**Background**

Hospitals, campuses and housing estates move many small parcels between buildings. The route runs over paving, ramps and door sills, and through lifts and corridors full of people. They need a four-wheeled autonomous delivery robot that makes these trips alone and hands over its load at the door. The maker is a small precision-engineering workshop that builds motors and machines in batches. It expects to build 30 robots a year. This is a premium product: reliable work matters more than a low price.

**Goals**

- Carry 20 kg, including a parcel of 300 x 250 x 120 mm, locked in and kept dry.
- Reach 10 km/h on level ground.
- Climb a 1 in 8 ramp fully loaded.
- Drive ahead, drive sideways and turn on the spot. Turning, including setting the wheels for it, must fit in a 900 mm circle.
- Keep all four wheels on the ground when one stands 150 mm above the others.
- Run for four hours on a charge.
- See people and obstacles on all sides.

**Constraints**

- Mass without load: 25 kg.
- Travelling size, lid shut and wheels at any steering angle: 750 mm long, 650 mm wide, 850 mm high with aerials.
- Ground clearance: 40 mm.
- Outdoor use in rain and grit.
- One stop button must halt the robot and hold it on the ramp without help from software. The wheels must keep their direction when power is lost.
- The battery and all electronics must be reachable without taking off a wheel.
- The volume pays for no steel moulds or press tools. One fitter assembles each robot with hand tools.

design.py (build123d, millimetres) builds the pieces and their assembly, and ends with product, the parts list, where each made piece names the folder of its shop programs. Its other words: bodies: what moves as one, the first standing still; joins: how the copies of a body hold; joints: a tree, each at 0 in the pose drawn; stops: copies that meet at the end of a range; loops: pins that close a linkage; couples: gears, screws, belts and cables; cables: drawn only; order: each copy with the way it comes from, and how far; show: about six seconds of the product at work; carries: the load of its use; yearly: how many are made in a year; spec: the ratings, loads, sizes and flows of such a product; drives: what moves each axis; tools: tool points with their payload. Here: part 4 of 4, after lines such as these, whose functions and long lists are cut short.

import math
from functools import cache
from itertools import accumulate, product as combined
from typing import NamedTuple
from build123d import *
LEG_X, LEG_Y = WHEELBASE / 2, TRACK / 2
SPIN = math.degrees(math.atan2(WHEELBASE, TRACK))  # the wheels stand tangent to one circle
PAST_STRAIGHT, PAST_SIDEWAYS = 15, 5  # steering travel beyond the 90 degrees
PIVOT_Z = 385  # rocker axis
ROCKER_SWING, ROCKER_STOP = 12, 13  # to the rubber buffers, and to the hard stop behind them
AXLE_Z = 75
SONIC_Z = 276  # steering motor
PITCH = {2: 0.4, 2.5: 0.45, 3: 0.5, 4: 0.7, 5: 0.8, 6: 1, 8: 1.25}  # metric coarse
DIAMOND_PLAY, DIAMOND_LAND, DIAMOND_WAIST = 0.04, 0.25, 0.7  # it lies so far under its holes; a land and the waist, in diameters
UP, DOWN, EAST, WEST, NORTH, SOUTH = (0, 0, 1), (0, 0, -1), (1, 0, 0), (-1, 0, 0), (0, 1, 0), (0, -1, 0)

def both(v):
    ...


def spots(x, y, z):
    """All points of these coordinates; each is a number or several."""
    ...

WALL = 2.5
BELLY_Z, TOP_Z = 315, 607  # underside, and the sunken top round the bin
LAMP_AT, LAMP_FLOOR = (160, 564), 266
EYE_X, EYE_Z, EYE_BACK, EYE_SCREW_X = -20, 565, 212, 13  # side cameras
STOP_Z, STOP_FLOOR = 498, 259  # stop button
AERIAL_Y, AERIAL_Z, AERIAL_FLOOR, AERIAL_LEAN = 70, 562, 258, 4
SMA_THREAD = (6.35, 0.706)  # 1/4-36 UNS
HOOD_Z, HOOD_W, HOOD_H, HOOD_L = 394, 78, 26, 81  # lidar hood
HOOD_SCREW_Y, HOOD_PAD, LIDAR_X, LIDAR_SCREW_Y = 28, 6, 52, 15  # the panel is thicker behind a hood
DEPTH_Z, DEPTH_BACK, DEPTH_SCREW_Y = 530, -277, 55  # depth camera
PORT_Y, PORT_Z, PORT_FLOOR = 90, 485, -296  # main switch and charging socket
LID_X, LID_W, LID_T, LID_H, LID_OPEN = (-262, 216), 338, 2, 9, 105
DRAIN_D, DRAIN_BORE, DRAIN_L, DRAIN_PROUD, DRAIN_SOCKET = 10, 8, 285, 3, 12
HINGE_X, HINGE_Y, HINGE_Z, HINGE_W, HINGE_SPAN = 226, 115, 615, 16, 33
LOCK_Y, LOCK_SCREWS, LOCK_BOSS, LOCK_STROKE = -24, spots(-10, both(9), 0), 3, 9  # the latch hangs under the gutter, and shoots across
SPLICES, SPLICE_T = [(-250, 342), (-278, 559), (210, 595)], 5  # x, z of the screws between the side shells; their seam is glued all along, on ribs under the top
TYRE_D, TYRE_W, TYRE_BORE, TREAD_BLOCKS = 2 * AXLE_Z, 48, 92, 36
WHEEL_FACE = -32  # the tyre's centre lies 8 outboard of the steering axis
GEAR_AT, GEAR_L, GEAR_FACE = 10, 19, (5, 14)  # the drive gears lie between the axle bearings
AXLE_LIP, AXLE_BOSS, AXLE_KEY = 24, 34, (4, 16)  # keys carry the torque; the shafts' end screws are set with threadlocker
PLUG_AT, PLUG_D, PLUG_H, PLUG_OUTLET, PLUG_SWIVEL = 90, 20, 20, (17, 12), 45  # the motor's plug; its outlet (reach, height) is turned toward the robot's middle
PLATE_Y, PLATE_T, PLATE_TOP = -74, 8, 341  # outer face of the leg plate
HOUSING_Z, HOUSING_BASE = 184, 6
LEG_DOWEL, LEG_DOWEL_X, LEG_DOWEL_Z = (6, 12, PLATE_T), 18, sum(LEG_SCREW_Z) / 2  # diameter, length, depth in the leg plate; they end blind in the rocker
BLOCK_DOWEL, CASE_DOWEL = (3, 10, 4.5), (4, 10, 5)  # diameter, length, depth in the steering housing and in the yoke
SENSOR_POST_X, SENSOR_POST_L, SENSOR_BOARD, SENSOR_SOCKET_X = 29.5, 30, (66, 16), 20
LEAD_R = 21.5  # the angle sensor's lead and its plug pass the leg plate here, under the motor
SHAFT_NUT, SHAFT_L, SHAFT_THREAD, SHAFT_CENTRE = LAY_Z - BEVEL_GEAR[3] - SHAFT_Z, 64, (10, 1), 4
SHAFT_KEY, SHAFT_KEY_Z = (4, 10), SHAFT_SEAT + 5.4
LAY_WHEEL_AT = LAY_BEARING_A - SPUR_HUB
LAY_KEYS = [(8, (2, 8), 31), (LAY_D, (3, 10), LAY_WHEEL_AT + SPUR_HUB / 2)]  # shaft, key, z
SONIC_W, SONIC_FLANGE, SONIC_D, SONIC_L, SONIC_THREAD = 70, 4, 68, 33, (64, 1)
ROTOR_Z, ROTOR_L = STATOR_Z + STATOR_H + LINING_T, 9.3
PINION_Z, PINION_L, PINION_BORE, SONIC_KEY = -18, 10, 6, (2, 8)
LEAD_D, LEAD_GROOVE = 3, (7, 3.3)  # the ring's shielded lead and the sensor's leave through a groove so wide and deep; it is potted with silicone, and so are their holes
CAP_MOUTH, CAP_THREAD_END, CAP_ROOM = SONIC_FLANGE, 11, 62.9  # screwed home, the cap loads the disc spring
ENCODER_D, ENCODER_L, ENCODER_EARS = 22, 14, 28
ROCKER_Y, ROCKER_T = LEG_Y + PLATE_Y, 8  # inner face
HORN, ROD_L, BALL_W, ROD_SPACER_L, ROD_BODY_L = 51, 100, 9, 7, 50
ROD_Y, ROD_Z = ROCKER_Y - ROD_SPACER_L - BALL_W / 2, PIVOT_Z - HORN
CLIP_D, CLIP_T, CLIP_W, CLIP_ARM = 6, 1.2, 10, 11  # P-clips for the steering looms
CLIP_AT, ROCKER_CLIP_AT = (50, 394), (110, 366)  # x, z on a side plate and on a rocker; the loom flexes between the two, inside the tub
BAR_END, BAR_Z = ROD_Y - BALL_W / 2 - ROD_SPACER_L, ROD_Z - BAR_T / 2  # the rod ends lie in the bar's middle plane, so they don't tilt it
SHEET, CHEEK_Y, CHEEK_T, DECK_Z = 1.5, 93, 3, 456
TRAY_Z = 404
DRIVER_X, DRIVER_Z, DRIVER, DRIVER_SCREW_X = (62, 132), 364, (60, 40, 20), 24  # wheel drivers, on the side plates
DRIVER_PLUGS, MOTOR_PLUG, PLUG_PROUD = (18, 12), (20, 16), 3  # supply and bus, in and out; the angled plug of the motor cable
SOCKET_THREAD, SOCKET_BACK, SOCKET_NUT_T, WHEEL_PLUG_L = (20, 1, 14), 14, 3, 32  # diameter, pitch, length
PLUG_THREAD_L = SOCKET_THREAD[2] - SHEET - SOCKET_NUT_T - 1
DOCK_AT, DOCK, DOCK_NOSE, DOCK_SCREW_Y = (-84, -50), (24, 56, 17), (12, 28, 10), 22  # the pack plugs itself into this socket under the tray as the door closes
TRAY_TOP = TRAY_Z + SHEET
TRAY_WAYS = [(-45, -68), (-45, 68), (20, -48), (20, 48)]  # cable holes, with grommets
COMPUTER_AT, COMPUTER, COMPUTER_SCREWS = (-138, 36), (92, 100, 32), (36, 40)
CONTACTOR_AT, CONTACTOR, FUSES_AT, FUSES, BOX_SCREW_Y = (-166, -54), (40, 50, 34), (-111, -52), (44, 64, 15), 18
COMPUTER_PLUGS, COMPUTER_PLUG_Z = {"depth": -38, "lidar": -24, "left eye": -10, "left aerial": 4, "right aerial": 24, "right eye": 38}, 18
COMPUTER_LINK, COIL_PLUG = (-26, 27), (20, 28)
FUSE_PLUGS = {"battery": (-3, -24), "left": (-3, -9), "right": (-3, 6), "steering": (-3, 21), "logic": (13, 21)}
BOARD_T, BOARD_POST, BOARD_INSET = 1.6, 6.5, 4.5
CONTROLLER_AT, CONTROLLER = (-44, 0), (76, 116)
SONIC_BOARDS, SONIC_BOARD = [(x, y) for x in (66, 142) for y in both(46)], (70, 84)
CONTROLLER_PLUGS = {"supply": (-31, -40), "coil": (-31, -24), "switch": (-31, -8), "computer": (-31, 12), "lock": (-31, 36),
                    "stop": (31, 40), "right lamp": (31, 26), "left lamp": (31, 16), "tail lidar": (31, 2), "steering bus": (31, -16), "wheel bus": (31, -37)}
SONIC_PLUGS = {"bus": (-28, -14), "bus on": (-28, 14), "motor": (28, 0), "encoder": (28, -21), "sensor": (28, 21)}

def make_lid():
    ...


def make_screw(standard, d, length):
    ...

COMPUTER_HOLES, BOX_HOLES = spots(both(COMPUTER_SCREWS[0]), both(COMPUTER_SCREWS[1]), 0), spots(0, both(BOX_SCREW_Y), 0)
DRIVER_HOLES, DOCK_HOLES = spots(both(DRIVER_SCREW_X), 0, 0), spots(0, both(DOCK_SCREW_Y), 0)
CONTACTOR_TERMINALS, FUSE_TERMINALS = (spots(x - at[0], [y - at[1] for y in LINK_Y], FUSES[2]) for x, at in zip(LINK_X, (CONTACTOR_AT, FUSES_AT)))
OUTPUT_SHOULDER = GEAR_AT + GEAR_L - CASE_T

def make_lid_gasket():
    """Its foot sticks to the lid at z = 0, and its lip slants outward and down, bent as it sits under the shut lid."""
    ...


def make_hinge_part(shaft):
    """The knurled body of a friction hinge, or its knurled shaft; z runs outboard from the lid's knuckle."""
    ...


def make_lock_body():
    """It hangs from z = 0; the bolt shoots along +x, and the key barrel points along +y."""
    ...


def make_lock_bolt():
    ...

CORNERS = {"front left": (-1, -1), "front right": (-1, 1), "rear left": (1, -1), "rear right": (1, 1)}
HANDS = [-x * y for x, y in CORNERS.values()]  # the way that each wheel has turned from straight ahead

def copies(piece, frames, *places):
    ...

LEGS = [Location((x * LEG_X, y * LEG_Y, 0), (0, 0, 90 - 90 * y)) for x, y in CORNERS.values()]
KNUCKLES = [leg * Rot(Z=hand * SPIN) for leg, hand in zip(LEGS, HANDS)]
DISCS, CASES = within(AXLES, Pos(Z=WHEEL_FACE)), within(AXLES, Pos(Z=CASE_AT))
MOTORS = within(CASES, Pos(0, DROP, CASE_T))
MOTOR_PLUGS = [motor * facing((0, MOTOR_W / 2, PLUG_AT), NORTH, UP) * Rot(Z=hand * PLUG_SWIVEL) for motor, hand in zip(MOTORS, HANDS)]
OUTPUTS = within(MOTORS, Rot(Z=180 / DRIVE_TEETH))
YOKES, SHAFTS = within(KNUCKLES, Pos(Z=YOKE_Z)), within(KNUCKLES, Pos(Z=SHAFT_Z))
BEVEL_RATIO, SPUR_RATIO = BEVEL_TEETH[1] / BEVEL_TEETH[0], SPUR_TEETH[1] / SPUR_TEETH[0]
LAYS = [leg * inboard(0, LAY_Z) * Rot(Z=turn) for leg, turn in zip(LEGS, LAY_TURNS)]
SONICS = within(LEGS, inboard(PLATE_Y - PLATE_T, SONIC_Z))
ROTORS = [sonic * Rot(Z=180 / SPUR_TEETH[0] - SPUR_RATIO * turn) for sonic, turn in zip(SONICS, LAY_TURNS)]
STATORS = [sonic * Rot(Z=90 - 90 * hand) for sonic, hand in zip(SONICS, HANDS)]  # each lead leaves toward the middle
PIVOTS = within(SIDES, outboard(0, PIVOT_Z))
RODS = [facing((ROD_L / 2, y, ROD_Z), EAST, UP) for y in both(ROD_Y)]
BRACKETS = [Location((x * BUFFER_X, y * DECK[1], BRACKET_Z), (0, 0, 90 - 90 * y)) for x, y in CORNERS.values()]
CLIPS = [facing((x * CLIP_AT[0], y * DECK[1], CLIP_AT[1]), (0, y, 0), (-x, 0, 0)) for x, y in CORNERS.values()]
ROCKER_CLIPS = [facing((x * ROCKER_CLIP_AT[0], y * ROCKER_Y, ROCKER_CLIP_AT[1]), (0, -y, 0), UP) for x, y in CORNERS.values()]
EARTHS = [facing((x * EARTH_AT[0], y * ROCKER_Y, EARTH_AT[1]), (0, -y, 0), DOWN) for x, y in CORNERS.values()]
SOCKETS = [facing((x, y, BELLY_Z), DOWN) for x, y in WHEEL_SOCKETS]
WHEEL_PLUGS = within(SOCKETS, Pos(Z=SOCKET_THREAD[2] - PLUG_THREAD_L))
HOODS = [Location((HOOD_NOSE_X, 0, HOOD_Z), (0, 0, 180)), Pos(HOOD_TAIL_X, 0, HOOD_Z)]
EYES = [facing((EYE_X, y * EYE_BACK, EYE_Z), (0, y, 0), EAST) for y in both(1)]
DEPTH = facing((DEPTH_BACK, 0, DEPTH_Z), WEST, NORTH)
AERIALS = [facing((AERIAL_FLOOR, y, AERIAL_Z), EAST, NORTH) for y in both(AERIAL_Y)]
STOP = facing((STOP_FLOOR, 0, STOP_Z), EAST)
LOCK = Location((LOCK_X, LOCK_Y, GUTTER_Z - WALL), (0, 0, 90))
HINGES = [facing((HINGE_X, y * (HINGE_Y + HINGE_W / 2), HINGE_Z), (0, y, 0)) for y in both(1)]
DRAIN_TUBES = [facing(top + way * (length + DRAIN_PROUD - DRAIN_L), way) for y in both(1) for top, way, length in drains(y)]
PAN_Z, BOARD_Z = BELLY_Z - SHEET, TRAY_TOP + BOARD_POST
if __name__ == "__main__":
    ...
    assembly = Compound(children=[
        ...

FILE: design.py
        Location() * make_lid(),  # Lid-1
        Pos(Z=TOP_Z + LID_H - LID_T) * make_lid_gasket(),  # Lid gasket-1
        *copies(make_hinge_part(False), HINGES),  # Lid hinge
        *copies(make_hinge_part(True), HINGES),  # Hinge shaft
        LOCK * make_lock_body(),  # Lid lock-1
        LOCK * make_lock_bolt(),  # Lock bolt-1
        *copies(make_screw(7380, 3, 10), [LOCK], *(Pos(x, y, WALL + LOCK_BOSS) for x, y, _ in LOCK_SCREWS)),  # Lock screw
    ])


# ================================================================ product
SEVERAL = {2: "Plate screw, Foot screw, Steering bearing inner, Steering bearing outer, Sensor post, Sensor screw, Block screw, Lay bearing inner, "
              "Lay bearing outer, Motor bearing inner, Motor bearing outer, Motor key, Encoder screw, Case screw, Drive gear, Drive key, End washer, End screw, "
              "Axle bearing inner, Axle bearing outer, Pivot bearing inner, Pivot bearing outer, Rod nut, Rod end, Rod end ball, Rod spacer, Rod screw, Wheel driver, "
              "Side cap, Camera screw, Hood screw, Lidar screw, Drain tube, Tub bracket screw, Tub bracket nut, Cover bar screw",
           3: "Stator screw",
           4: "Leg screw, Motor screw, Yoke screw, Case lid screw, Gearhead screw, Rim screw, Axle screw, Hub screw, Driver screw",
           8: "Frame screw, Cover screw"}  # copies in one leg, or on one side
COUNTS = {piece: count for count, pieces in SEVERAL.items() for piece in pieces.split(", ")}
SIDE_NAMES = ["left", "right"]


def picks(k, pieces):
    """The copies of these pieces in leg k or on side k; "Drive gear/2" is the second of the two there."""
    names = []
    for piece, *which in (word.split("/") for word in pieces.split(", ")):
        count = COUNTS.get(piece, 1)
        names += [f"{piece}-{k * count + int(n)}" for n in which or range(1, count + 1)]
    return names


def numbered(piece, last, first=1):
    return [f"{piece}-{n}" for n in range(first, last + 1)]


def point(frame, *at):
    return [round(v, 3) for v in (frame * Pos(*at)).position]


def heading(frame, way=UP):
    return [round(v, 5) for v in (frame * Pos(way)).position - frame.position]


def made(material, finish, *pieces, **more):
    return {piece: {"folder": piece.lower().replace(" ", "_"), "material": material, "finish": finish, **more} for piece in pieces}


def standard(name, *pieces):
    """Screws and nuts are stainless; screws in tapped metal are set with medium thread locker."""
    return {piece: {"bought": name, **({"finish": "stainless steel"} if piece.endswith(("screw", "nut")) else {})} for piece in pieces}


def unit(name, finish, material, grams, *threads, **more):
    return {"bought": name, "finish": finish, "material": material, "grams": grams, **({"threads": list(threads)} if threads else {}), **more}


def thread(male, d, start, end, pitch=None, at=(0, 0)):
    return {"male": male, "d": d, "pitch": pitch or PITCH[d], "from": [*at[:2], start], "to": [*at[:2], end]}


def threads_at(holes, depth):
    return [thread(False, 3, 0, depth, at=at) for at in holes]


def terminals(places):
    return [thread(False, 4, z, z - 8, at=(x, y)) for x, y, z in places]


def bearing(number, piece):
    return standard(f"BEARING {number}", f"{piece} inner", f"{piece} outer")


def parallel_key(width, length):
    return unit(f"parallel key DIN6885 A {width} x {width} x {length}, steel C45", "steel", "steel C45", round(0.0072 * width * width * length, 1))


def diamond_pin(d, length, shank):
    return unit(f"straight diamond locating pin {d - DIAMOND_PLAY:g} x {length}, round shank {shank:g} long, hardened and ground", "steel", "tool steel O1", round(0.0052 * d * d * length, 1))


ALLOY, SHEET_ALLOY, BRIGHT, WHITE = "aluminium 6061-T6", "aluminium 5052-H32", "aluminium", "#dcdde0 paint"
GEARMOTOR = "short-stack brushless planetary gear motor 24 V 100 W, 7:1, 106 long, with 0.4 N m spring brake, Hall sensors, magnetic encoder and swivel plug"
ROD_END, STOP_BUTTON = "rod end M6, male, right-hand, bore 6, 6 kN", "emergency stop switch for a 16 mm hole, mushroom head 29, turn to release, 2 NC contacts 24 V 5 A"
ENCODER, LID_LOCK = "optical encoder kit 22 mm, 500 lines, 5 V", "sealed motor-driven slam latch 12 V 5 W, 9 mm stroke, draws 40 N, with lid switch and key release"
LID_HINGE, TAPER_BEARING = "friction torque hinge insert 1.2 N m, knurled body 10 x 16, knurled shaft 6", "taper roller bearing 30202, 15 x 35 x 11.75"

PIECES = {
    **made(ALLOY, BRIGHT, "Gear case", "Case lid", "Yoke", "Steering housing", "Leg plate", "Bearing block", "Hub disc", "Rotor", "Rocker hub", "Bar post", "Rocker", "Differential bar",
           "Side plate", "Crossbar", "Bridge", "Tie rod", "Pivot spacer", "Pivot sleeve", "Pivot ring", "Cover bar"),
    **made(ALLOY, "#26262a paint", "Rim"),
    **made(ALLOY, BRIGHT, "Motor base", threads=[thread(True, SONIC_THREAD[0], 9.5, SONIC_FLANGE, SONIC_THREAD[1])]),
    **made(ALLOY, BRIGHT, "Motor cap", threads=[thread(False, SONIC_THREAD[0], CAP_MOUTH, CAP_THREAD_END, SONIC_THREAD[1])]),
    **made("aluminium 7075-T6", BRIGHT, "Pivot shaft", "Lay shaft"),
    **made("alloy steel 42CrMo4", "nickel", "Steering shaft"),  # bought quenched and tempered
    **made("stainless steel 303", "stainless steel", "Axle", "Motor shaft", "Rod spacer", "Steering sleeve"),
    **made("copper", "tin", "Power link"),
    **made("alloy steel 42CrMo4", "blackened steel", "Drive gear", "Lay wheel", "Pinion"),
    **made("phosphor bronze", "bronze", "Stator"),
    **made("phenolic laminate", "brown plastic", "Friction lining"),
    **made(SHEET_ALLOY, BRIGHT, "Belly pan", "Tray", "Cargo deck", "Camera bracket", "Battery strap", "Battery door", "Tub bracket"),
    **made("PA12", WHITE, "Left shell", "Right shell", "Tail shell", "Lid", "Lidar hood"),
    **made("PA12", "#2f5a96 paint", "Blue cover"),
    **made("resin", "#1d3a66 plastic", "Left lens", "Right lens"),
    **made("ABS", "#dcdde0 plastic", "Side cap", "Tail cap", "Cargo bin", "Bin grip", "Drain tube"),
    **made("acrylic", "clear", "Depth window", "Side window"),
    **made("foam", "black rubber", "Battery pad", "Cover gasket"),
    **made("FR4", "green plastic", "Sensor board", "Controller board", "Steering driver"),
    **standard("ISO4762 M2x6", "Encoder screw"),
    **standard("ISO4762 M4x10", "Foot screw", "Motor screw"),
    **standard("ISO4762 M4x12", "Hub screw", "Plate screw", "Yoke screw", "Gearhead screw"),
    **standard("ISO4762 M4x16", "Block screw", "Splice screw"),
    **standard("ISO4762 M6x40", "Case screw"),
    **standard("ISO7380 M2.5x6", "Cover screw"),
    **standard("ISO7380 M3x6", "Sensor screw", "Bevel screw", "Unit screw", "Board screw", "Depth camera screw", "Socket screw"),
    **standard("ISO7380 M3x8", "Stator screw", "Driver screw"),
    **standard("ISO7380 M3x10", "Lock screw"),
    **standard("ISO7380 M3x16", "Cover bar screw", "Earth screw"),
    **standard("ISO7380 M4x6", "Strap screw", "Door screw", "Buffer screw"),
    **standard("ISO7380 M4x8", "Shell screw", "Link screw"),
    **standard("ISO7380 M4x10", "Pan screw", "Tray screw", "Lug screw", "Rocker clip screw"),
    **standard("ISO7380 M4x12", "Tub bracket screw", "Clip screw"),
    **standard("ISO7380 M4x20", "Tail screw"),
    **standard("ISO7380 M5x10", "Post screw", "End screw", "Rim screw"),
    **standard("ISO7380 M5x12", "Frame screw"),
    **standard("ISO7380 M5x16", "Leg screw"),
    **standard("ISO7380 M6x25", "Rod screw"),
    **standard("ISO7380 M8x20", "Pivot screw"),
    **standard("ISO10642 M3x8", "Lidar screw"),
    **standard("ISO10642 M3x10", "Case lid screw", "Axle screw"),
    **standard("ISO10642 M4x10", "Deck screw"),
    **standard("TAPPING 2.2x6.5", "Camera screw"),
    **standard("TAPPING 2.9x9.5", "Bracket screw"),
    **standard("TAPPING 2.9x13", "Hood screw"),
    **standard("ISO2338 3x8", "Plate dowel"),
    **standard("ISO2338 3x10", "Block dowel", "Yoke dowel"),
    **standard("ISO2338 4x10", "Case dowel"),
    **standard("ISO2338 4x30", "Drive pin"),
    **standard("ISO2338 5x16", "Stop pin"),
    **standard("ISO2338 6x12", "Leg dowel"),
    **standard("ISO10511 M3", "Earth nut"),
    **standard("ISO10511 M4", "Splice nut", "Tub bracket nut", "Clip nut"),
    **standard("ISO4035 M6", "Rod nut"),
    **standard("INSERT M4x8", "Foot insert", "Tail insert"),
    **standard("CLINCH M4", "Lug nut", "Deck nut", "Door nut", "Strap nut"),
    **standard("STANDOFF M3x8", "Board post"),
    **standard("MAGNET 6x3", "Angle magnet"),  # magnetised across its diameter
    **bearing(6004, "Pivot bearing"), **bearing(6001, "Axle bearing"), **bearing(6900, "Lay bearing"), **bearing(688, "Motor bearing"),
    "Steering bearing inner": unit(TAPER_BEARING, "steel", "bearing steel 100Cr6", 34),
    "Steering bearing outer": unit(TAPER_BEARING, "steel", "bearing steel 100Cr6", 16),
    "Steering seal": unit("radial shaft seal 25 x 35 x 4, NBR", "black rubber", "rubber NBR", 3),
    "Steering key": parallel_key(*SHAFT_KEY), "Drive key": parallel_key(*AXLE_KEY), "Bevel key": parallel_key(*LAY_KEYS[0][1]),
    "Lay key": parallel_key(*LAY_KEYS[1][1]), "Motor key": parallel_key(*SONIC_KEY),
    "Leg diamond pin": diamond_pin(*LEG_DOWEL), "Block diamond pin": diamond_pin(*BLOCK_DOWEL), "Case diamond pin": diamond_pin(*CASE_DOWEL),
    "Pivot circlip": unit("bore circlip DIN 472 42 x 1.75, groove 44.5 x 1.85", "blackened steel", "spring steel", 5.4, flexible=True),

    "Pinion circlip": unit("shaft circlip DIN 471 6 x 0.7, groove 5.7 x 0.8", "blackened steel", "spring steel", 0.1, flexible=True),
    "Disc spring": unit("disc spring DIN 2093 C, 16 x 8.2 x 0.4, 154 N", "blackened steel", "spring steel", 0.5, flexible=True),
    "Steering nut": unit("low nylon-insert nut M10 x 1, 16 across flats, 9 high, stainless", "stainless steel", "stainless steel 304", 9, thread(False, SHAFT_THREAD[0], 0, 9, SHAFT_THREAD[1])),
    "Spring shim": unit("shim ring 8 x 14 x 0.2, steel, DIN 988", "steel", "spring steel", 0.2),
    "Pivot washer": unit("large or penny washer ISO7093 M8, 24 x 2, zinc steel", "zinc steel", "mild steel S235", 6.2),
    "End washer": unit("large or penny washer ISO7093 M5, 15 x 1, zinc steel", "zinc steel", "mild steel S235", 1.2),
    "Bevel washer": unit("large or penny washer ISO7093 M3, 9 x 0.8, zinc steel", "zinc steel", "mild steel S235", 0.3),
    "Bar bush": unit("flanged plain bush 12 x 14 x 12, flange 20, plastic", "black plastic", "PA6", 0.9),
    "Sensor post": unit(f"brass hexagon pillar M3, {SENSOR_POST_L} long, with stud", "brass", "brass C360", 6, thread(True, 3, 0, -6), thread(False, 3, SENSOR_POST_L, SENSOR_POST_L - 8)),
    "Rod end": unit(ROD_END, "zinc steel", "steel C45", 13.6, thread(True, 6, -36, -14)),
    "Rod end ball": unit(ROD_END, "chrome", "bearing steel 100Cr6", 5.4),
    "Buffer": unit("rubber stop buffer 15 x 15, one tapped hole M4", "black rubber", "rubber NR", 5, thread(False, 4, 0, 4)),
    "Wheel socket": unit("round panel socket M20 x 1, 12 poles, 15 A, keyed, IP67, nylon, with its lead", "black plastic", "PA6", 10, thread(True, SOCKET_THREAD[0], 0, SOCKET_THREAD[2], SOCKET_THREAD[1])),
    "Wheel plug": unit("round cable plug M20 x 1, 12 poles, 15 A, keyed, IP67, nylon, with cable clamp", "black plastic", "PA6", 18, thread(False, SOCKET_THREAD[0], 0, PLUG_THREAD_L, SOCKET_THREAD[1])),
    "Socket nut": unit("nylon panel nut M20 x 1, 24 across flats", "black plastic", "PA6", 2, thread(False, SOCKET_THREAD[0], 0, SOCKET_NUT_T, SOCKET_THREAD[1])),
    **dict.fromkeys(("Cable clip", "Rocker clip"), unit("nylon P-clip 6 mm, 10 wide, M4, black", "black plastic", "PA6", 0.7)),
    "Earth tag": unit("toothed ring terminal M3, tinned", "tin", "brass C260", 0.5),
    "Tray grommet": unit("rubber grommet, hole 20, bore 15, sheet 1.5", "black rubber", "rubber EPDM", 1.1),
    "Bevel pinion": unit("straight bevel gear m1.25, 20 teeth, for 2:1, bore 8 with keyway", "blackened steel", "steel C45", 20),
    "Bevel gear": unit("straight bevel gear m1.25, 40 teeth, for 2:1, bore 12 with keyway", "blackened steel", "steel C45", 75),
    "Piezo ring": unit("piezoceramic ring PZT 60 x 46 x 0.5, two phases in sectors, 130 V 40 kHz", "silver", "ceramic", 4.5),
    "Encoder": unit(ENCODER, "black plastic", "PBT-GF30", 7),
    "Encoder hub": unit(ENCODER, "black plastic", "PBT-GF30", 1),
    "Tyre": unit("semi-pneumatic tyre 150 x 48, bore 90 for a rim of 92, treaded, hollow core", "#8b8b88 rubber", "rubber NR", 310),  # 274 cm3 of rubber at 1.13
    "Gearhead": unit(GEARMOTOR, "#202022 paint", "aluminium A380", 340),
    "Wheel motor": unit(GEARMOTOR, BRIGHT, "aluminium A380", 500),
    "Motor plug": unit(GEARMOTOR, "black plastic", "PA6-GF30", 15),
    "Output shaft": unit(GEARMOTOR, "steel", "steel C45", 55, thread(False, 5, OUTPUT_SHOULDER - GEAR_L + 0.2, OUTPUT_SHOULDER - GEAR_L + 11.2)),
    "Wheel driver": unit("potted brushless motor driver 24 V, 6 A rated, 15 A peak, CAN with switched terminator, with safe-torque-off input, and a brake output that is fed from that input only", "#26262a paint", ALLOY, 60, *threads_at(DRIVER_HOLES, 6)),
    "Battery": unit("lithium-ion battery pack 25.2 V 17.5 Ah, 7S5P, 60 A, sealed IP65, with fuse, protection board, thermistor and blind-mate contacts for load and charge", "#2a4a9a plastic", "PVC", 2000),
    "Battery socket": unit("floating blind-mate battery connector, 2 x 60 A and 2 x 10 A, with its leads", "black plastic", "PBT-GF30", 30, *threads_at(DOCK_HOLES, -6)),
    "Computer": unit("navigation computer 12 V 10 W, with LTE, Wi-Fi and satellite receiver", "#26262a paint", ALLOY, 260, *threads_at(COMPUTER_HOLES, 6)),
    "Contactor": unit("DC contactor 60 A, coil 24 V 3 W", "black plastic", "PBT-GF30", 110, *threads_at(BOX_HOLES, 6), *terminals(CONTACTOR_TERMINALS)),
    "Fuse block": unit("blade fuse block 32 V, fuses 2 x 20 A, 10 A and 5 A, with minus bus", "black plastic", "PBT-GF30", 60, *threads_at(BOX_HOLES, 6), *terminals(FUSE_TERMINALS)),
    "Lidar": unit("scanning lidar 5 V 2.5 W, 12 m", "black plastic", "PC", 90, *threads_at(spots(0, both(LIDAR_SCREW_Y), 0), -7)),
    "Side camera": unit("board camera USB 5 V 1 W, wide-angle lens M12", "black plastic", "FR4", 12),
    "Depth camera": unit("stereo depth camera USB 5 V 2 W", "black plastic", ALLOY, 72, *threads_at(spots(both(22.5), 0, 0), 6)),
    "Tail lamp": unit("LED lamp module 12 V 1 W", "white plastic", "PC", 3),
    "Aerial": unit("hinged whip aerial LTE and Wi-Fi, with SMA bulkhead jack", "black plastic", "TPU", 24, thread(True, SMA_THREAD[0], 0, -8, SMA_THREAD[1])),
    "Aerial nut": unit("SMA jack nut 1/4-36, 8 across flats", "brass", "brass C360", 0.4, thread(False, SMA_THREAD[0], 0, 1.8, SMA_THREAD[1])),
    "Stop button": unit(STOP_BUTTON, "black plastic", "PA6", 14, thread(True, 16, 0, -9.5, 1)),
    "Stop button head": unit(STOP_BUTTON, "#c8202c plastic", "PA6", 6),
    "Stop button nut": unit("panel nut M16 x 1", "black plastic", "PA6", 1, thread(False, 16, 0, 4, 1)),
    "Main switch": unit("latching push switch 20 mm, 36 V 10 A", "stainless steel", "stainless steel 304", 22, thread(True, 20, 0, -14, 1)),
    "Charging socket": unit("panel socket 20 mm, 3 pins, 30 V 10 A", "nickel", "zinc", 20, thread(True, 20, 0, -14, 1)),
    "Panel nut": unit("panel nut M20 x 1", "nickel", "brass C360", 4, thread(False, 20, 0, 3, 1)),
    "Lid gasket": unit("self-adhesive EPDM lip seal 7 x 7 free, 15 N/m, joined to a ring", "black rubber", "rubber EPDM", 22),
    "Lid hinge": unit(LID_HINGE, "zinc steel", "zinc", 6),
    "Hinge shaft": unit(LID_HINGE, "steel", "steel C45", 6),
    "Lid lock": unit(LID_LOCK, "black plastic", "PA6-GF30", 105, *threads_at(LOCK_SCREWS, -7)),
    "Lock bolt": unit(LID_LOCK, "chrome", "zinc", 14),
}

# ---------------------------------------------------------------- what moves
ON_ROCKER = ("Leg screw, Leg plate, Steering housing, Plate screw, Foot screw, Plate dowel, Steering bearing outer, Steering seal, Sensor post, Sensor board, Sensor screw, "
             "Bearing block, Block screw, Block dowel, Block diamond pin, Lay bearing outer, Blue cover, Cover screw, Motor base, Motor screw, Stator, Piezo ring, Stator screw, Motor bearing outer, Motor cap, "
             "Encoder, Encoder screw, Leg dowel, Leg diamond pin, Cover gasket, Cover bar, Cover bar screw, Rocker clip, Rocker clip screw, Earth tag, Earth screw, Earth nut")
IN_LEG = {"knuckle": "Steering bearing inner, Steering sleeve, Steering shaft, Steering key, Bevel gear, Steering nut, Angle magnet, Yoke, Yoke screw, Yoke dowel, Stop pin, Gear case, Case screw, "
                     "Case dowel, Case diamond pin, Case lid, Case lid screw, Gearhead, Wheel motor, Motor plug, Gearhead screw, Axle bearing outer",
          "lay shaft": "Lay shaft, Lay bearing inner, Bevel pinion, Bevel key, Bevel washer, Bevel screw, Lay wheel, Lay key",
          "rotor": "Motor bearing inner, Motor shaft, Rotor, Friction lining, Disc spring, Spring shim, Motor key, Pinion, Pinion circlip, Encoder hub",
          "motor shaft": "Output shaft, Drive gear/2, Drive key/2, End washer/2, End screw/2",
          "wheel": "Axle, Drive pin, Axle bearing inner, Drive gear/1, Drive key/1, End washer/1, End screw/1, Hub disc, Rim, Tyre, Rim screw, Axle screw"}
BODIES = {"frame": ["Belly pan-1"], "differential bar": ["Differential bar-1", "Bar bush-1"], "lid": ["Lid-1", "Lid gasket-1", *numbered("Hinge shaft", 2)], "lock bolt": ["Lock bolt-1"], "stop button": ["Stop button head-1"]}
JOINTS = [{"name": "differential", "type": "hinge", "on": "frame", "moves": "differential bar", "at": [ROD_L, 0, BAR_Z], "axis": list(UP)}]
STOPS, LOOPS, COUPLES, DRIVES, JOINS = [], [], [], [], []


def hinge(name, on, moves, at, axis, **more):
    return {"name": name, "type": "hinge", "on": on, "moves": moves, "at": list(at), "axis": list(axis), **more}


for k, (side, y) in enumerate(zip(SIDE_NAMES, both(1))):
    rocker, rod = f"{side} rocker", f"{side} tie rod"
    BODIES[rocker] = [*picks(k, "Rocker, Rocker hub, Hub screw, Pivot bearing outer, Pivot ring, Pivot circlip, Rod spacer/1, Rod screw/1, Rod end ball/1"), *picks(k, ON_ROCKER), *picks(k + 2, ON_ROCKER)]
    BODIES[rod] = picks(k, "Tie rod, Rod nut, Rod end")
    BODIES["differential bar"] += picks(k, "Rod spacer/2, Rod screw/2, Rod end ball/2")
    JOINTS += [hinge(rocker, "frame", rocker, (0, y * ROCKER_Y, PIVOT_Z), NORTH, range=list(both(ROCKER_SWING)), holds_by="load"),
               {"name": rod, "type": "ball", "on": "differential bar", "moves": rod, "at": [ROD_L, y * ROD_Y, ROD_Z], "axis": list(EAST)}]
    LOOPS.append({"between": [rod, rocker], "type": "ball", "at": [0, y * ROD_Y, ROD_Z], "axis": list(NORTH)})
    STOPS += [{"joint": rocker, "at": swing, "between": [f"Rocker-{k + 1}", f"Buffer-{k + n}"]} for swing, n in ((ROCKER_SWING, 1), (-ROCKER_SWING, 3))]

for k, (corner, hand) in enumerate(zip(CORNERS, HANDS)):
    rocker = f"{SIDE_NAMES[k % 2]} rocker"
    knuckle, lay, rotor, output, wheel = (f"{corner} {body}" for body in IN_LEG)
    steering = f"{corner} steering"
    BODIES.update({f"{corner} {body}": picks(k, pieces) for body, pieces in IN_LEG.items()})
    JOINTS += [hinge(steering, rocker, knuckle, point(LEGS[k], 0, 0, HOUSING_Z), (0, 0, hand), range=[round(v - SPIN, 1) for v in (-PAST_STRAIGHT, 90 + PAST_SIDEWAYS)]),
               hinge(lay, rocker, lay, point(LAYS[k], 0, 0, LAY_WHEEL_AT), heading(LAYS[k])),
               hinge(rotor, rocker, rotor, point(SONICS[k], 0, 0, ROTOR_Z), heading(SONICS[k])),
               hinge(wheel, knuckle, wheel, point(CASES[k], 0, 0, GEAR_AT), heading(CASES[k])),
               hinge(output, knuckle, output, point(MOTORS[k], 0, 0, 0), heading(MOTORS[k]))]
    COUPLES += [{"follows": lay, "drive": steering, "ratio": hand * BEVEL_RATIO, "between": picks(k, "Bevel pinion, Bevel gear")},
                {"follows": rotor, "drive": lay, "ratio": -SPUR_RATIO, "between": picks(k, "Pinion, Lay wheel")},
                {"follows": output, "drive": wheel, "ratio": -1, "between": picks(k, "Drive gear/2/1")}]
    DRIVES += [{"joint": steering, "by": picks(k, "Stator, Rotor"), "rated": 3.2, "peak": 5.4, "speed": 150},  # 0.6 and 1 N m through 6:1 at 90%; 150 rpm unloaded
               {"joint": wheel, "by": picks(k, "Wheel motor, Output shaft"), "rated": 2.0, "peak": 6.0, "speed": 2120, "brake": True}]  # 0.32 and 0.96 N m through 7:1 at 90%; 10 km/h on the level
    # A diamond pin must not turn: it is slid in with anaerobic retaining compound, and its lands are set before that cures.
    JOINS += [[*picks(k, pair), how] for pair, how in (
        ("Motor bearing outer/1, Motor base", "glue"), ("Piezo ring, Stator", "glue"), ("Friction lining, Rotor", "glue"), ("Angle magnet, Steering shaft", "glue"), ("Encoder hub, Motor shaft", "glue"),
        ("Plate dowel, Steering housing", "press"), ("Block dowel, Steering housing", "press"), ("Block diamond pin, Steering housing", "glue"), ("Yoke dowel, Yoke", "press"),
        ("Stop pin, Yoke", "press"), ("Case dowel, Yoke", "press"), ("Case diamond pin, Yoke", "glue"), ("Tyre, Rim", "glue"), ("Drive pin, Axle", "press"),
        ("Leg dowel, Leg plate", "press"), ("Leg diamond pin, Leg plate", "glue"), ("Steering seal, Steering housing", "press"), ("Cover gasket, Leg plate", "glue"))]

JOINTS += [hinge("lid", "frame", "lid", (HINGE_X, 0, HINGE_Z), NORTH, range=[0, LID_OPEN], after={"lid lock": LOCK_STROKE}, holds_by=["Lid hinge-1", "Hinge shaft-1"]),
           {"name": "lid lock", "type": "slide", "on": "frame", "moves": "lock bolt", "at": point(LOCK, 0, 0, -9.5), "axis": list(SOUTH), "range": [0, LOCK_STROKE]},
           {"name": "stop button", "type": "slide", "on": "frame", "moves": "stop button", "at": point(STOP, 0, 0, 0), "axis": list(WEST), "range": [0, 4]}]
STOPS += [{"joint": "lid", "at": 0, "between": ["Lid-1", "Left shell-1"]}, {"joint": "lid", "at": LID_OPEN, "between": ["Lid-1", "Left shell-1"]},
          *({"joint": "lid lock", "at": at, "between": ["Lock bolt-1", "Lid lock-1"]} for at in (0, LOCK_STROKE)),
          *({"joint": "stop button", "at": at, "between": ["Stop button head-1", "Stop button-1"]} for at in (0, 4))]
DRIVES.append({"joint": "lid lock", "by": ["Lid lock-1", "Lock bolt-1"], "rated": 40, "peak": 80, "speed": 15})
SHELLS = ["Left shell-1", "Right shell-1"]
JOINS += [*([f"{nut}-{n}", f"Tub bracket-{n}", "press"] for nut in ("Lug nut", "Deck nut") for n in range(1, 5)), *([nut, "Belly pan-1", "press"] for nut in numbered("Door nut", 4)),
          *([nut, "Battery strap-1", "press"] for nut in numbered("Strap nut", 2)),
          *([post, "Tray-1", "press"] for post in numbered("Board post", 20)), *([insert, "Tail shell-1", "press"] for insert in (*numbered("Tail insert", 2), *numbered("Foot insert", 6, 5))),
          *([f"{piece}-{n + 1}", SHELLS[n // 2], how] for piece, how in (("Foot insert", "press"), ("Side cap", "glue"), ("Drain tube", "glue")) for n in range(4)),
          *([f"{piece}-{n + 1}", SHELLS[n], how] for piece, how in (("Side window", "glue"), ("Lid hinge", "press")) for n in range(2)),
          [*SHELLS, "glue"], *(["Depth window-1", shell, "glue"] for shell in SHELLS),
          *([shaft, "Lid-1", "press"] for shaft in numbered("Hinge shaft", 2)), *([grip, "Cargo bin-1", "glue"] for grip in numbered("Bin grip", 2)),
          *([piece, "Tail shell-1", "glue"] for piece in (*numbered("Tail cap", 2), *numbered("Tail lamp", 2), "Left lens-1", "Right lens-1")),
          ["Bar bush-1", "Differential bar-1", "press"], ["Battery pad-1", "Battery strap-1", "glue"], ["Lid gasket-1", "Lid-1", "glue"], ["Cargo bin-1", "Cargo deck-1", "rests"]]


# ---------------------------------------------------------------- order of assembly
def put(names, way=None, travel=20, **more):
    return {"put": [names] if isinstance(names, str) else names, **({"from": list(way), "travel": travel} if way else {}), **more}


def group(name, steps, way, travel):
    """Built aside, then put in."""
    return [{"group": name, "steps": steps}, put(f"@{name}", way, travel)]


def fitter(k, frame):
    """Puts pieces of leg or side k from a way that is given in a frame."""
    return lambda pieces, way=None, travel=20: put(picks(k, pieces), way and heading(frame, way), travel)


def key_in(k, piece, frame, out):
    """A key that goes down a bore beside its shaft, and then into its seat."""
    return put(picks(k, piece), path=[heading(frame, (3, 0, 0)), heading(frame, (0, 0, out))])


def ultrasonic_motor(k, corner):
    fit, inward, outward = fitter(k, ROTORS[k]), heading(SONICS[k]), heading(SONICS[k], DOWN)
    return [fit("Motor base"), fit("Motor bearing outer/1, Motor bearing inner/1", UP),
            *group(f"{corner} stator", [fit("Stator"), fit("Piezo ring", DOWN)], inward, 20), fit("Stator screw", UP),
            *group(f"{corner} rotor set", [fit("Motor shaft"), fit("Spring shim", DOWN, 50), fit("Disc spring", DOWN, 50), fit("Motor key/2", EAST),
                                           *group(f"{corner} lined rotor", [fit("Rotor"), fit("Friction lining", DOWN)], outward, 50),
                                           fit("Motor bearing outer/2, Motor bearing inner/2", UP)], inward, 40),
            fit("Motor cap", UP, 40), fit("Encoder, Encoder hub", UP), fit("Encoder screw", UP), fit("Motor key/1", EAST), fit("Pinion", DOWN), fit("Pinion circlip", DOWN)]


def wheel_drive(k, corner):
    fit, outward = fitter(k, CASES[k]), heading(CASES[k], DOWN)
    return [fit("Gear case"), fit("Axle bearing outer/2, Axle bearing inner/2", DOWN, 45), fit("Gearhead, Wheel motor, Motor plug, Output shaft", UP, 35), fit("Gearhead screw", UP, 120),
            key_in(k, "Drive key/2", OUTPUTS[k], -35), fit("Drive gear/2", DOWN, 35), fit("End washer/2", DOWN), fit("End screw/2", DOWN, 25),
            *group(f"{corner} axle", [fit("Axle"), fit("Drive pin", EAST, 35), fit("Case lid", UP, 45), fit("Axle bearing outer/1, Axle bearing inner/1", UP, 40), fit("Drive key/1", EAST), fit("Drive gear/1", UP, 30)], outward, 45),
            fit("Case lid screw", DOWN, 70), fit("End washer/1", UP), fit("End screw/1", UP),
            *group(f"{corner} wheel set", [fit("Rim"), fit("Tyre", DOWN, 50), fit("Hub disc", DOWN), fit("Rim screw", DOWN)], outward, 60), fit("Axle screw", DOWN)]


def leg(k, corner):
    fit, on_lay, on_knuckle = fitter(k, LEGS[k]), fitter(k, LAYS[k]), fitter(k, KNUCKLES[k])
    return [fit("Steering housing"), fit("Steering bearing outer/2, Steering bearing inner/2", UP, 25), fit("Steering sleeve", DOWN, 25),
            fit("Steering bearing outer/1, Steering bearing inner/1", DOWN), fit("Steering seal", DOWN), fit("Steering shaft", DOWN, 60),
            key_in(k, "Steering key", SHAFTS[k], 30), fit("Bevel gear", UP, 30), fit("Steering nut", UP), fit("Angle magnet", UP), fit("Block dowel, Block diamond pin", UP),
            *group(f"{corner} lay set", [on_lay("Lay shaft"), on_lay("Lay bearing outer/2, Lay bearing inner/2", DOWN), on_lay("Bevel key", EAST), on_lay("Bearing block", DOWN),
                                         on_lay("Bevel pinion", DOWN), on_lay("Bevel washer", DOWN), on_lay("Bevel screw", DOWN), on_lay("Lay key", EAST), on_lay("Lay wheel", UP, 25),
                                         on_lay("Lay bearing outer/1, Lay bearing inner/1", UP)], UP, 45),
            fit("Block screw", UP, 40), fit("Plate dowel", SOUTH),
            *group(f"{corner} plate", [fit("Leg plate"), fit("Leg dowel, Leg diamond pin, Cover bar", NORTH), fit("Cover gasket", NORTH), fit("Cover bar screw", NORTH)], heading(LEGS[k], SOUTH), 20),
            fit("Plate screw", SOUTH), fit("Foot screw", DOWN),
            *group(f"{corner} steering motor", ultrasonic_motor(k, corner), heading(SONICS[k]), 25), fit("Motor screw", SOUTH, 50),
            fit("Sensor post", UP, 40), fit("Sensor board", UP), fit("Sensor screw", UP), fit("Blue cover", NORTH, 110),
            fit("Cover screw/1/2", NORTH), fit("Cover screw/3/4/7", WEST), fit("Cover screw/5/6/8", EAST),
            *group(f"{corner} yoke", [on_knuckle("Yoke"), on_knuckle("Yoke dowel, Stop pin", UP), on_knuckle("Case dowel, Case diamond pin", SOUTH)], DOWN, 20), fit("Yoke screw", DOWN),
            *group(f"{corner} drive", wheel_drive(k, corner), heading(CASES[k]), 20), on_knuckle("Case screw", SOUTH, 55)]


def rocker_side(k, side):
    fit, on_rod, outward = fitter(k, PIVOTS[k]), fitter(k, RODS[k]), heading(PIVOTS[k])
    ends = [step for n, way in ((1, DOWN), (2, UP)) for step in group(f"{side} rod end {n}", [on_rod(f"Rod end/{n}, Rod end ball/{n}"), on_rod(f"Rod nut/{n}", [-v for v in way])], heading(RODS[k], way), 20)]
    hub = [fit("Rocker hub"), fit("Pivot bearing outer/2, Pivot bearing inner/2", DOWN, 45), fit("Pivot ring", DOWN, 30), fit("Pivot sleeve", DOWN, 30),
           fit("Pivot bearing outer/1, Pivot bearing inner/1", DOWN), fit("Pivot circlip", DOWN)]
    clips = [fitter(n, PIVOTS[k])(piece, way) for n in (k, k + 2) for piece, way in (("Rocker clip, Earth tag", DOWN), ("Rocker clip screw", DOWN), ("Earth screw", UP), ("Earth nut", DOWN))]
    return [fit("Pivot spacer", UP, 70), fit("Rod spacer/2", UP),
            *group(f"{side} rocker set", [fit("Rocker"), *clips, *group(f"{side} hub", hub, outward, 20), fit("Hub screw", UP, 30), fit("Rod spacer/1", DOWN),
                                          *group(f"{side} link", [on_rod("Tie rod"), *ends], heading(PIVOTS[k], DOWN), 20), fit("Rod screw/1", DOWN, 30)], outward, 60),
            fit("Pivot washer", UP), fit("Pivot screw", UP, 25), fit("Rod screw/2", UP, 30)]


def shell_half(k, shell):
    outward, inward = (0, 2 * k - 1, 0), (0, 1 - 2 * k, 0)
    return [put(shell), put(numbered("Foot insert", 2 * k + 2, 2 * k + 1), DOWN), put(picks(k, "Side cap, Side window"), outward), put(picks(k, "Side camera"), inward), put(picks(k, "Camera screw"), inward),
            *(put(f"Drain tube-{n + 1}", heading(DRAIN_TUBES[n]), DRAIN_L + 10) for n in (2 * k, 2 * k + 1)),
            put(("Main switch-1", "Charging socket-1")[k], WEST, 40), put(picks(k, "Panel nut"), EAST, 30)]


def hood(k, way):
    return [*group(f"hood {k + 1}", [put(picks(k, "Lidar hood")), put(picks(k, "Lidar"), DOWN, 30), put(picks(k, "Lidar screw"), UP)], way, 60), put(picks(k, "Hood screw"), [-v for v in way])]


def tub_bracket(k, corner):
    fit = fitter(k, BRACKETS[k])
    return [*group(f"{corner} bracket", [fit("Tub bracket"), fit("Lug nut, Deck nut, Buffer", DOWN), fit("Buffer screw", UP)], heading(BRACKETS[k], NORTH), 20),
            fit("Tub bracket nut", UP, 25), fit("Tub bracket screw", NORTH)]


def cable_clip(k):
    fit = fitter(k, CLIPS[k])
    return [fit("Cable clip", UP), fit("Clip screw", UP), fit("Clip nut", DOWN, 10)]


def frame_screws(which):
    return [put(picks(k, f"Frame screw/{which}"), (0, y, 0)) for k, y in enumerate(both(1))]


ORDER = [
    put("Belly pan-1"), put([*numbered("Door nut", 4), *numbered("Wheel socket", 4)], UP), put(numbered("Socket nut", 4), DOWN),
    put([*numbered("Crossbar", 3), "Bridge-1"], UP), put(numbered("Pan screw", 6), DOWN),
    *group("bar", [put("Differential bar-1"), put("Bar bush-1", DOWN)], UP, 30), put("Bar post-1", UP, 30), put("Post screw-1", DOWN),
    put("Side plate-1", SOUTH, 30), frame_screws("1/2/3/7/8")[0], put("Pivot shaft-1", NORTH, 70), put("Side plate-2", NORTH, 70), frame_screws("1/2/3/7/8")[1],
    put(numbered("Wheel driver", 4), UP, 110), put(picks(0, "Driver screw"), SOUTH), put(picks(1, "Driver screw"), NORTH),
    *(step for k in range(4) for step in cable_clip(k)),
    *group("electronics", [put("Tray-1"), put(numbered("Board post", 20), DOWN), put(numbered("Tray grommet", 4), UP),
                           put([*numbered("Crossbar", 6, 4), "Battery socket-1"], DOWN), put([*numbered("Tray screw", 6), *numbered("Socket screw", 2)], UP),
                           put(["Computer-1", "Contactor-1", "Fuse block-1", "Controller board-1", *numbered("Steering driver", 4)], UP),
                           put(numbered("Unit screw", 8), DOWN), put(numbered("Board screw", 20), UP), put(numbered("Power link", 2), UP, 30), put(numbered("Link screw", 4), UP, 30)], UP, 85),
    *frame_screws("4/5/6"),
    *(step for k, corner in enumerate(CORNERS) for step in tub_bracket(k, corner)),
    *(step for k, side in enumerate(SIDE_NAMES) for step in rocker_side(k, side)),
    *(step for k, (corner, (x, y)) in enumerate(CORNERS.items())  # each leg is pushed outboard onto its dowels, and hangs on them while it is screwed
      for step in ({"group": f"{corner} leg", "steps": leg(k, corner)}, put(f"@{corner} leg", path=[[0, -5 * y, 0], [200 * x, 0, 0]]), put(picks(k, "Leg screw"), (0, y, 0)))),
    put(numbered("Wheel plug", 4), DOWN),
    *group("tub", [*shell_half(0, SHELLS[0]), *group("right half", shell_half(1, SHELLS[1]), NORTH, 30),
                   *(put(f"Splice {piece}-{n}", path=[[0, 20 * y, 0], [-x, 0, 0], [0, 0, TOP_Z + 20 - z]]) for n, (x, z) in enumerate(SPLICES, 1) for piece, y in (("screw", -1), ("nut", 1))),
                   *hood(0, WEST),
                   *group("depth camera", [put("Camera bracket-1"), put("Depth camera-1", WEST), put(numbered("Depth camera screw", 2), EAST)], EAST, 40), put(numbered("Bracket screw", 2), EAST),
                   put("Depth window-1", WEST), put(["Lid lock-1", "Lock bolt-1"], EAST, 45), put(numbered("Lock screw", 2), UP, 40)], UP, 150),
    put(numbered("Shell screw", 4), DOWN), put(numbered("Lug screw", 4), UP),
    *group("tail", [put("Tail shell-1"), put(numbered("Tail insert", 2), UP), put(numbered("Foot insert", 6, 5), DOWN), put([*numbered("Tail cap", 2), *numbered("Tail lamp", 2)], EAST),
                    put(["Left lens-1", "Right lens-1", *numbered("Aerial", 2)], EAST, 35), put(numbered("Aerial nut", 2), WEST),
                    put(["Stop button-1", "Stop button head-1"], EAST, 60), put("Stop button nut-1", WEST, 40), *hood(1, EAST)], EAST, 160),
    put(numbered("Tail screw", 2), UP, 35), put(numbered("Shell screw", 6, 5), DOWN),
    *group("battery set", [put("Battery door-1"), put("Battery-1", UP),
                           *group("strap", [put("Battery strap-1"), put(numbered("Strap nut", 2), UP), put("Battery pad-1", DOWN, 80)], UP, 80), put(numbered("Strap screw", 2), DOWN)], DOWN, 85),
    put(numbered("Door screw", 4), DOWN), put("Cargo deck-1", UP, 185), put(numbered("Deck screw", 4), UP),
    *group("bin", [put("Cargo bin-1"), put("Bin grip-1", EAST), put("Bin grip-2", WEST)], UP, 185),
    {"group": "lid set", "steps": [put("Lid-1"), put("Lid gasket-1", DOWN, 30)]}, put("@lid set", UP, 85, aside={"Lock bolt-1": [0, -LOCK_STROKE, 0]}),
    *(put(picks(k, "Lid hinge, Hinge shaft"), (0, y, 0), 35) for k, y in enumerate(both(1))),
]


# ---------------------------------------------------------------- cables
def cable(d, *route):
    """A cable along straight runs, bent to 3.3 diameters at the corners. A body's name in the route carries the points after it."""
    corners, body = [], "frame"
    for item in route:
        if isinstance(item, str):
            body = item
        else:
            corners.append((body, Vector(*item)))
    ways = [(b - a).normalized() for (_, a), (_, b) in zip(corners, corners[1:])]
    through = [(*corners[0], ways[0])]
    for (body, at), before, after in zip(corners[1:], ways, ways[1:]):
        reach = 3.3 * d * math.tan(math.radians(before.get_angle(after)) / 2)
        through += [(body, at - before * reach, before), (body, at + after * reach, after)]
    through.append((*corners[-1], ways[-1]))
    through = [a for a, b in zip(through, through[1:]) if (b[1] - a[1]).dot(a[2]) > 1] + through[-1:]
    return {"d": d, "finish": "black rubber", "through": [[body, [round(v, 2) for v in at], [round(v, 3) for v in way]] for body, at, way in through]}


def over(at, z):
    return *at[:2], z


def controller_plug(name):
    return *(a + b for a, b in zip(CONTROLLER_AT, CONTROLLER_PLUGS[name])), PLUG_TOP


def driver_plug(k, name):
    return *(a + b for a, b in zip(SONIC_BOARDS[k], SONIC_PLUGS[name])), PLUG_TOP


def fuse_plug(name, aside=0):
    return FUSES_AT[0] + FUSE_PLUGS[name][0], FUSES_AT[1] + FUSE_PLUGS[name][1] + aside, TRAY_TOP + FUSES[2] + PLUG_PROUD


def dock_plug(x, y, z):
    return DOCK_AT[0] + x, DOCK_AT[1] + y, TRAY_Z + z


def wheel_plug(rear, x, y, z, off=0):
    """A wheel driver's front or rear plug, or a point off it."""
    return DRIVER_X[rear] + x * DRIVER_PLUGS[0], y * (CHEEK_Y - DRIVER[2] - PLUG_PROUD - off), z


def to_computer(d, name, x, *route):
    """It comes down in the nose at this x."""
    at = (COMPUTER_AT[1] + COMPUTER_PLUGS[name], TRAY_TOP + COMPUTER_PLUG_Z)
    return cable(d, *route, (x, *at), (COMPUTER_AT[0] - COMPUTER[0] / 2 - PLUG_PROUD, *at))


def jumper(d, start, end, z, *between):
    """From one upright plug to another."""
    return cable(d, start, over(start, z), *(over(at, z) for at in between), over(end, z), end)


def to_controller(d, name, z, *route):
    return cable(d, *route, over(controller_plug(name), z), controller_plug(name))


def wheel_cables(k, corner):
    """One hangs in a loop from the motor's plug to the plug under the pan; the socket's own lead runs on to the driver."""
    x, y = CORNERS[corner]
    loop = [Vector(at) for at in (point(MOTOR_PLUGS[k], PLUG_OUTLET[0], 0, PLUG_OUTLET[1]), *LOOP_POINTS[k], point(WHEEL_PLUGS[k], 0, 0, WHEEL_PLUG_L))]
    hanging = [["frame", list(at), [round(v, 3) for v in ((b - at).normalized() + (at - a).normalized()).normalized()]] for a, at, b in zip(loop, loop[1:], loop[2:])]
    lane, socket = y * (CHEEK_Y - DRIVER[2] - MOTOR_PLUG[1] / 2), point(SOCKETS[k], 0, 0, -SOCKET_BACK)
    return [{"d": WHEEL_CABLE_D, "finish": "black rubber", "through": [[f"{corner} knuckle", list(loop[0]), heading(MOTOR_PLUGS[k], EAST)], *hanging, ["frame", list(loop[-1]), list(UP)]]},
            cable(8, socket, *(over(at, DRIVER_Z) for at in (socket, *([(72, socket[1]), (104, lane)] if x < 0 else [(20, lane)]), (DRIVER_X[x < 0] - MOTOR_PLUG[0] / 2, lane))))]


def steering_cables(k, corner):
    """The leads of motor, encoder and angle sensor share one shielded, sleeved loom. It is clipped to frame and rocker, and sags between the two for the rocker's swing."""
    x, y = CORNERS[corner]
    rocker, hand = f"{SIDE_NAMES[k % 2]} rocker", HANDS[k]
    first, second = (point(clip[k], 0, 0, CLIP_T + CLIP_D / 2) for clip in (CLIPS, ROCKER_CLIPS))
    start, end = (driver_plug(k, "motor")[0] - 14, y * 82, 435), point(STATORS[k], 70, 0, 2)
    window = [(62, first[1], 435), over(first, 435)] if x < 0 else [(116, y * 82, 431), (92, first[1], 424), over(first, 424)]
    down = x * (ROCKER_CLIP_AT[0] + 26)
    above, below = cable(CLIP_D, start, *window, over(first, first[2] - CLIP_W / 2)), cable(CLIP_D, rocker, (second[0] - x * CLIP_W / 2, *second[1:]), (down, *second[1:]), (down, end[1], end[2] - 4), end)
    sag = ["frame", [x * SAG[0], y * SAG[1], SAG[2]], [round(v, 3) for v in Vector(x * SAG_WAY[0], y * SAG_WAY[1], SAG_WAY[2]).normalized()]]
    under_cover = [(hand * LEAD_R, -56, SONIC_Z), (SENSOR_SOCKET_X, -50, 263), (SENSOR_SOCKET_X + 2, -28, 246), (SENSOR_SOCKET_X, -SENSOR_BOARD[1] / 2, 242)]
    return [{**above, "through": [*above["through"], sag, *below["through"]]},
            *(cable(d, driver_plug(k, name), over(driver_plug(k, name), z), start) for name, d, z in (("motor", LEAD_D, 435), ("encoder", 2, 435), ("sensor", 2, 435))),
            cable(LEAD_D, rocker, end, *(point(STATORS[k], reach, -1.7, 1.7) for reach in (45, LEAD_R + 1))),
            cable(2, rocker, end, *(point(STATORS[k], *at) for at in ((45, 2, 2.2), (LEAD_R, 1, 2.2), (LEAD_R, 0, -PLATE_T - 4))), *(point(LEGS[k], *at) for at in under_cover)),
            cable(2, rocker, end, *(point(STATORS[k], reach, 0, z) for reach, z in ((58, 4), (42, SONIC_L + 7), (ENCODER_D / 2, SONIC_L + 7)))),
            cable(1.5, rocker, end, point(STATORS[k], 55, 0, 0), point(EARTHS[k], 25, 0, 1.5), point(EARTHS[k], 11, 0, 1.5))]  # the shield's drain wire


PLUG_TOP, WHEEL_CABLE_D = BOARD_Z + BOARD_T + 9, 12
SAG, SAG_WAY = (68, 112, 358), (0.8, 0.55, -0.2)  # of the steering looms, in the rear right corner
LOOP_POINTS = [[(-75, -95, 160), (-61, -70, 155), (-81, 5, 145), (-75, 31, 157), (-57, 42, 179), (-37, 28, 209), (-29, -12, 244)],
               [(-79, 99, 154), (-51, 54, 136), (-29, 11, 132), (1, -9, 145), (15, -14, 170), (12, -10, 200), (-26, 16, 248)],
               [(61, -96, 154), (28, -63, 142), (0, -27, 127), (-46, 0, 131), (-73, -2, 166), (-74, -29, 202), (-45, -64, 237)],
               [(75, 93, 160), (62, 42, 159), (82, -26, 180), (71, -46, 205), (45, -41, 226), (7, 5, 233), (-23, 59, 246)]]  # 335 long in front and 395 behind: 15 more than the travel takes
SUPPLY_Z, BUS_Z, POWER_Z = DRIVER_Z + DRIVER_PLUGS[1], DRIVER_Z - DRIVER_PLUGS[1], 447

# Rails. Battery 25.2 V (21 to 29.4), 60 A peak, fused in the pack; charged through the socket at 29.4 V, 5 A. It has no leads: it unplugs itself as it drops out on its door.
#   Drive rail: battery socket, contactor, two 20 A fuses, two wheel drivers on each fuse (6 A rated, 15 A for two seconds each), by 2.5 and 1.5 mm2.
#   Steering rail, 6 A: contactor, 10 A fuse, then by 1.5 mm2 and 10 A plugs from one steering driver to the next (1.5 A each).
#   Logic rail, 4 A: battery socket, 5 A fuse, controller board, main switch. The board makes 12 V, 2 A (computer with its USB loads 1.4, latch 0.4, lamps 0.17),
#     5 V, 1 A (tail lidar) and 3.3 V, 0.5 A. Each board has a suppressor diode on its rail, and all converters take 36 V or more.
# The stop button's first contact carries the contactor's coil, which cuts the drive and steering rails. Its second carries RUN, 1.2 A, along the wheel bus:
#   that is the safe-torque-off input of each wheel driver and the only supply of its brake. So the brakes close without software, whatever the rolling motors feed back.
#   The ultrasonic motors hold by friction.
# Each wheel motor, with its brake, Hall sensors and encoder: its wheel driver, by one 12 mm cable with a plug at each end, whose loop outlasts the whole steering and rocker travel.
# Each ultrasonic motor (two phases, 130 V, 40 kHz), its encoder and its angle sensor: its steering driver, by one loom, which passes no closed hole and comes off with its leg.
#   The loom's shield is earthed at the rocker, and the driver shuts down if current leaks from a phase.
# On each board, two sockets are alike only where their pins are: a lead fits no socket that it could harm.
# One CAN bus runs through all drivers and the controller. The last wheel driver ends it, and a 120 ohm plug in the last steering driver's free socket
# The latch's motor and its lid switch: the controller board, which won't drive with the lid open. Without power a key opens the lid, and so the way to the fuses.
# Depth camera, side cameras and nose lidar: the computer's USB ports, 5 V. Aerials: the computer's radios. There is no fan; air enters by the rockers' slots.
# The top is tight but for its four drains. The chassis is open from below: the battery and latch are sealed, the wheel drivers potted and the boards lacquered.
CABLES = [
    *(lead for k, corner in enumerate(CORNERS) for lead in wheel_cables(k, corner)),
    *(lead for k, corner in enumerate(CORNERS) for lead in steering_cables(k, corner)),
    *(cable(6, dock_plug(DOCK[0] / 2, TRAY_WAYS[0][1] - DOCK_AT[1] + v, -12), *((TRAY_WAYS[0][0], TRAY_WAYS[0][1] + v, z) for z in (TRAY_Z - 12, POWER_Z)),
            over(fuse_plug("battery", v), POWER_Z), fuse_plug("battery", v)) for v in both(3.5)),  # 10 mm2 each
    cable(5, (PORT_FLOOR + 24, PORT_Y, PORT_Z), (-250, PORT_Y, PORT_Z), (-240, 50, 444), (-90, 50, 444), over(TRAY_WAYS[1], 444), over(TRAY_WAYS[1], TRAY_Z - 10),
          (DOCK_AT[0], TRAY_WAYS[1][1], TRAY_Z - 10), dock_plug(0, DOCK[1] / 2, -10)),
    *(cable(7, fuse_plug(side), *(over(at, POWER_Z) for at in (fuse_plug(side), *lane, way)), over(way, SUPPLY_Z), wheel_plug(0, -1, y, SUPPLY_Z, 3))
      for side, y, lane, way in zip(SIDE_NAMES, both(1), ([(-60, -54)], [(-60, -44)]), [(x, y + v) for (x, y), v in zip(TRAY_WAYS[2:], both(3))])),  # drive rail
    *(cable(d, wheel_plug(0, 1, y, z), wheel_plug(0, 1, y, z, 18), wheel_plug(1, -1, y, z, 18), wheel_plug(1, -1, y, z)) for y in both(1) for d, z in ((5, SUPPLY_Z), (3, BUS_Z))),
    to_controller(3, "wheel bus", 434, wheel_plug(0, -1, -1, BUS_Z), (20, -43, BUS_Z), (20, -43, 434)),
    cable(3, *(wheel_plug(1, 1, y, BUS_Z) for y in both(1))),
    jumper(3.5, fuse_plug("logic"), controller_plug("supply"), 436),
    to_controller(3, "coil", 433.5, *((CONTACTOR_AT[0] + CONTACTOR[0] / 2 + x, CONTACTOR_AT[1] + COIL_PLUG[0] + y, TRAY_TOP + COIL_PLUG[1]) for x, y in ((PLUG_PROUD, 0), (10, 0), (24, 12)))),
    to_controller(3, "switch", 433, (PORT_FLOOR + 24, -PORT_Y, PORT_Z), (-245, -PORT_Y, PORT_Z), (-245, -18, 433), (-92, -18, 433)),
    to_controller(3, "computer", 432.5, (COMPUTER_AT[0] + COMPUTER[0] / 2 + PLUG_PROUD, COMPUTER_AT[1] + COMPUTER_LINK[0], TRAY_TOP + COMPUTER_LINK[1])),
    to_controller(3, "lock", 441, point(LOCK, -26, -16, -12), point(LOCK, -26, -36, -12), (-212, 36, 500), (-212, 36, 441)),
    to_controller(3, "stop", 442, point(STOP, 0, 0, -34), (208, 0, STOP_Z), (208, 12, 442), (20, 12, 442)),
    *(to_controller(3, f"{side} lamp", z, (LAMP_FLOOR, y * LAMP_AT[0], LAMP_AT[1]), (245, y * LAMP_AT[0], LAMP_AT[1]), (215, y * 20, 460), (215, y * 4, z), (10, y * 4, z))
      for side, y, z in zip(SIDE_NAMES, both(1), (438, 435))),
    to_controller(3, "tail lidar", 433, point(HOODS[1], LIDAR_X - 23, 0, HOOD_H / 2), (212, 0, HOOD_Z + HOOD_H / 2), (195, 0, 433), (20, 0, 433)),
    jumper(3, controller_plug("steering bus"), driver_plug(0, "bus"), 436),
    jumper(5, fuse_plug("steering"), driver_plug(0, "bus"), 441, (-85, -22), (10, -26)),
    *(jumper(5, driver_plug(a, first), driver_plug(b, second), z) for a, first, b, second, z in ((0, "bus on", 1, "bus", 447), (1, "bus on", 3, "bus on", 444), (3, "bus", 2, "bus on", 448))),

    to_computer(4, "depth", -255, point(DEPTH, 0, 0, 0), (-255, 0, DEPTH_Z)),
    to_computer(3, "lidar", -215, point(HOODS[0], LIDAR_X - 23, 0, HOOD_H / 2), (-240, 0, HOOD_Z + HOOD_H / 2)),
    *(to_computer(3, f"{side} eye", -228, point(eye, 0, 0, -BOARD_T), (EYE_X, y * 166, EYE_Z), (-190, y * 166, EYE_Z), (-215, y * 135, EYE_Z)) for side, eye, y in zip(SIDE_NAMES, EYES, both(1))),
    *(to_computer(3, f"{side} aerial", -220, point(foot, 0, 0, -8), (230, y * AERIAL_Y, AERIAL_Z), (230, y * 168, 548), (-190, y * 168, 548), (-212, y * 135, 548)) for side, foot, y in zip(SIDE_NAMES, AERIALS, both(1))),
]


def steer(angle):
    """All four wheels, at an angle from straight ahead."""
    return {f"{corner} steering": round(angle - SPIN, 1) for corner in CORNERS}


def roll(*turns):
    return {f"{corner} wheel": turn for corner, turn in zip(CORNERS, turns)}


SPIN_TURN = round(90 * (math.hypot(LEG_X, LEG_Y) - WHEEL_FACE - TYRE_W / 2) / AXLE_Z)  # of the wheels, for a quarter turn on the spot

product = {
    "name": "Four-wheel-steered delivery robot",
    "yearly": 30,
    "pieces": PIECES,
    "bodies": BODIES,
    "joins": JOINS,
    "joints": JOINTS,
    "stops": STOPS,
    "loops": LOOPS,
    "couples": COUPLES,
    "drives": DRIVES,
    "tools": [{"on": "Cargo deck-1", "at": [0, 0, (DECK_Z + TOP_Z) / 2], "payload_kg": 20}],
    "carries": [{"on": ["Cargo bin-1"], "newtons": 300}],
    "cables": CABLES,
    "order": ORDER,
    "show": [{"move": roll(*[SPIN_TURN] * 4), "seconds": 1.1}, {"move": steer(0), "seconds": 0.6},
             {"move": roll(*(SPIN_TURN - 540 * y for x, y in CORNERS.values())), "seconds": 1.2}, {"move": steer(90), "seconds": 0.8},
             {"move": roll(*(SPIN_TURN - 540 * y + 360 * x for x, y in CORNERS.values())), "seconds": 0.9}, {"move": steer(SPIN), "seconds": 0.4},
             {"move": {"lid lock": LOCK_STROKE}, "seconds": 0.6}, {"move": {"lid": LID_OPEN}, "seconds": 1.1}],
    "spec": {"grams": 25000, "volts": 25.2, "watts": 100, "run_hours": 4},  # the watts are the mean draw
}
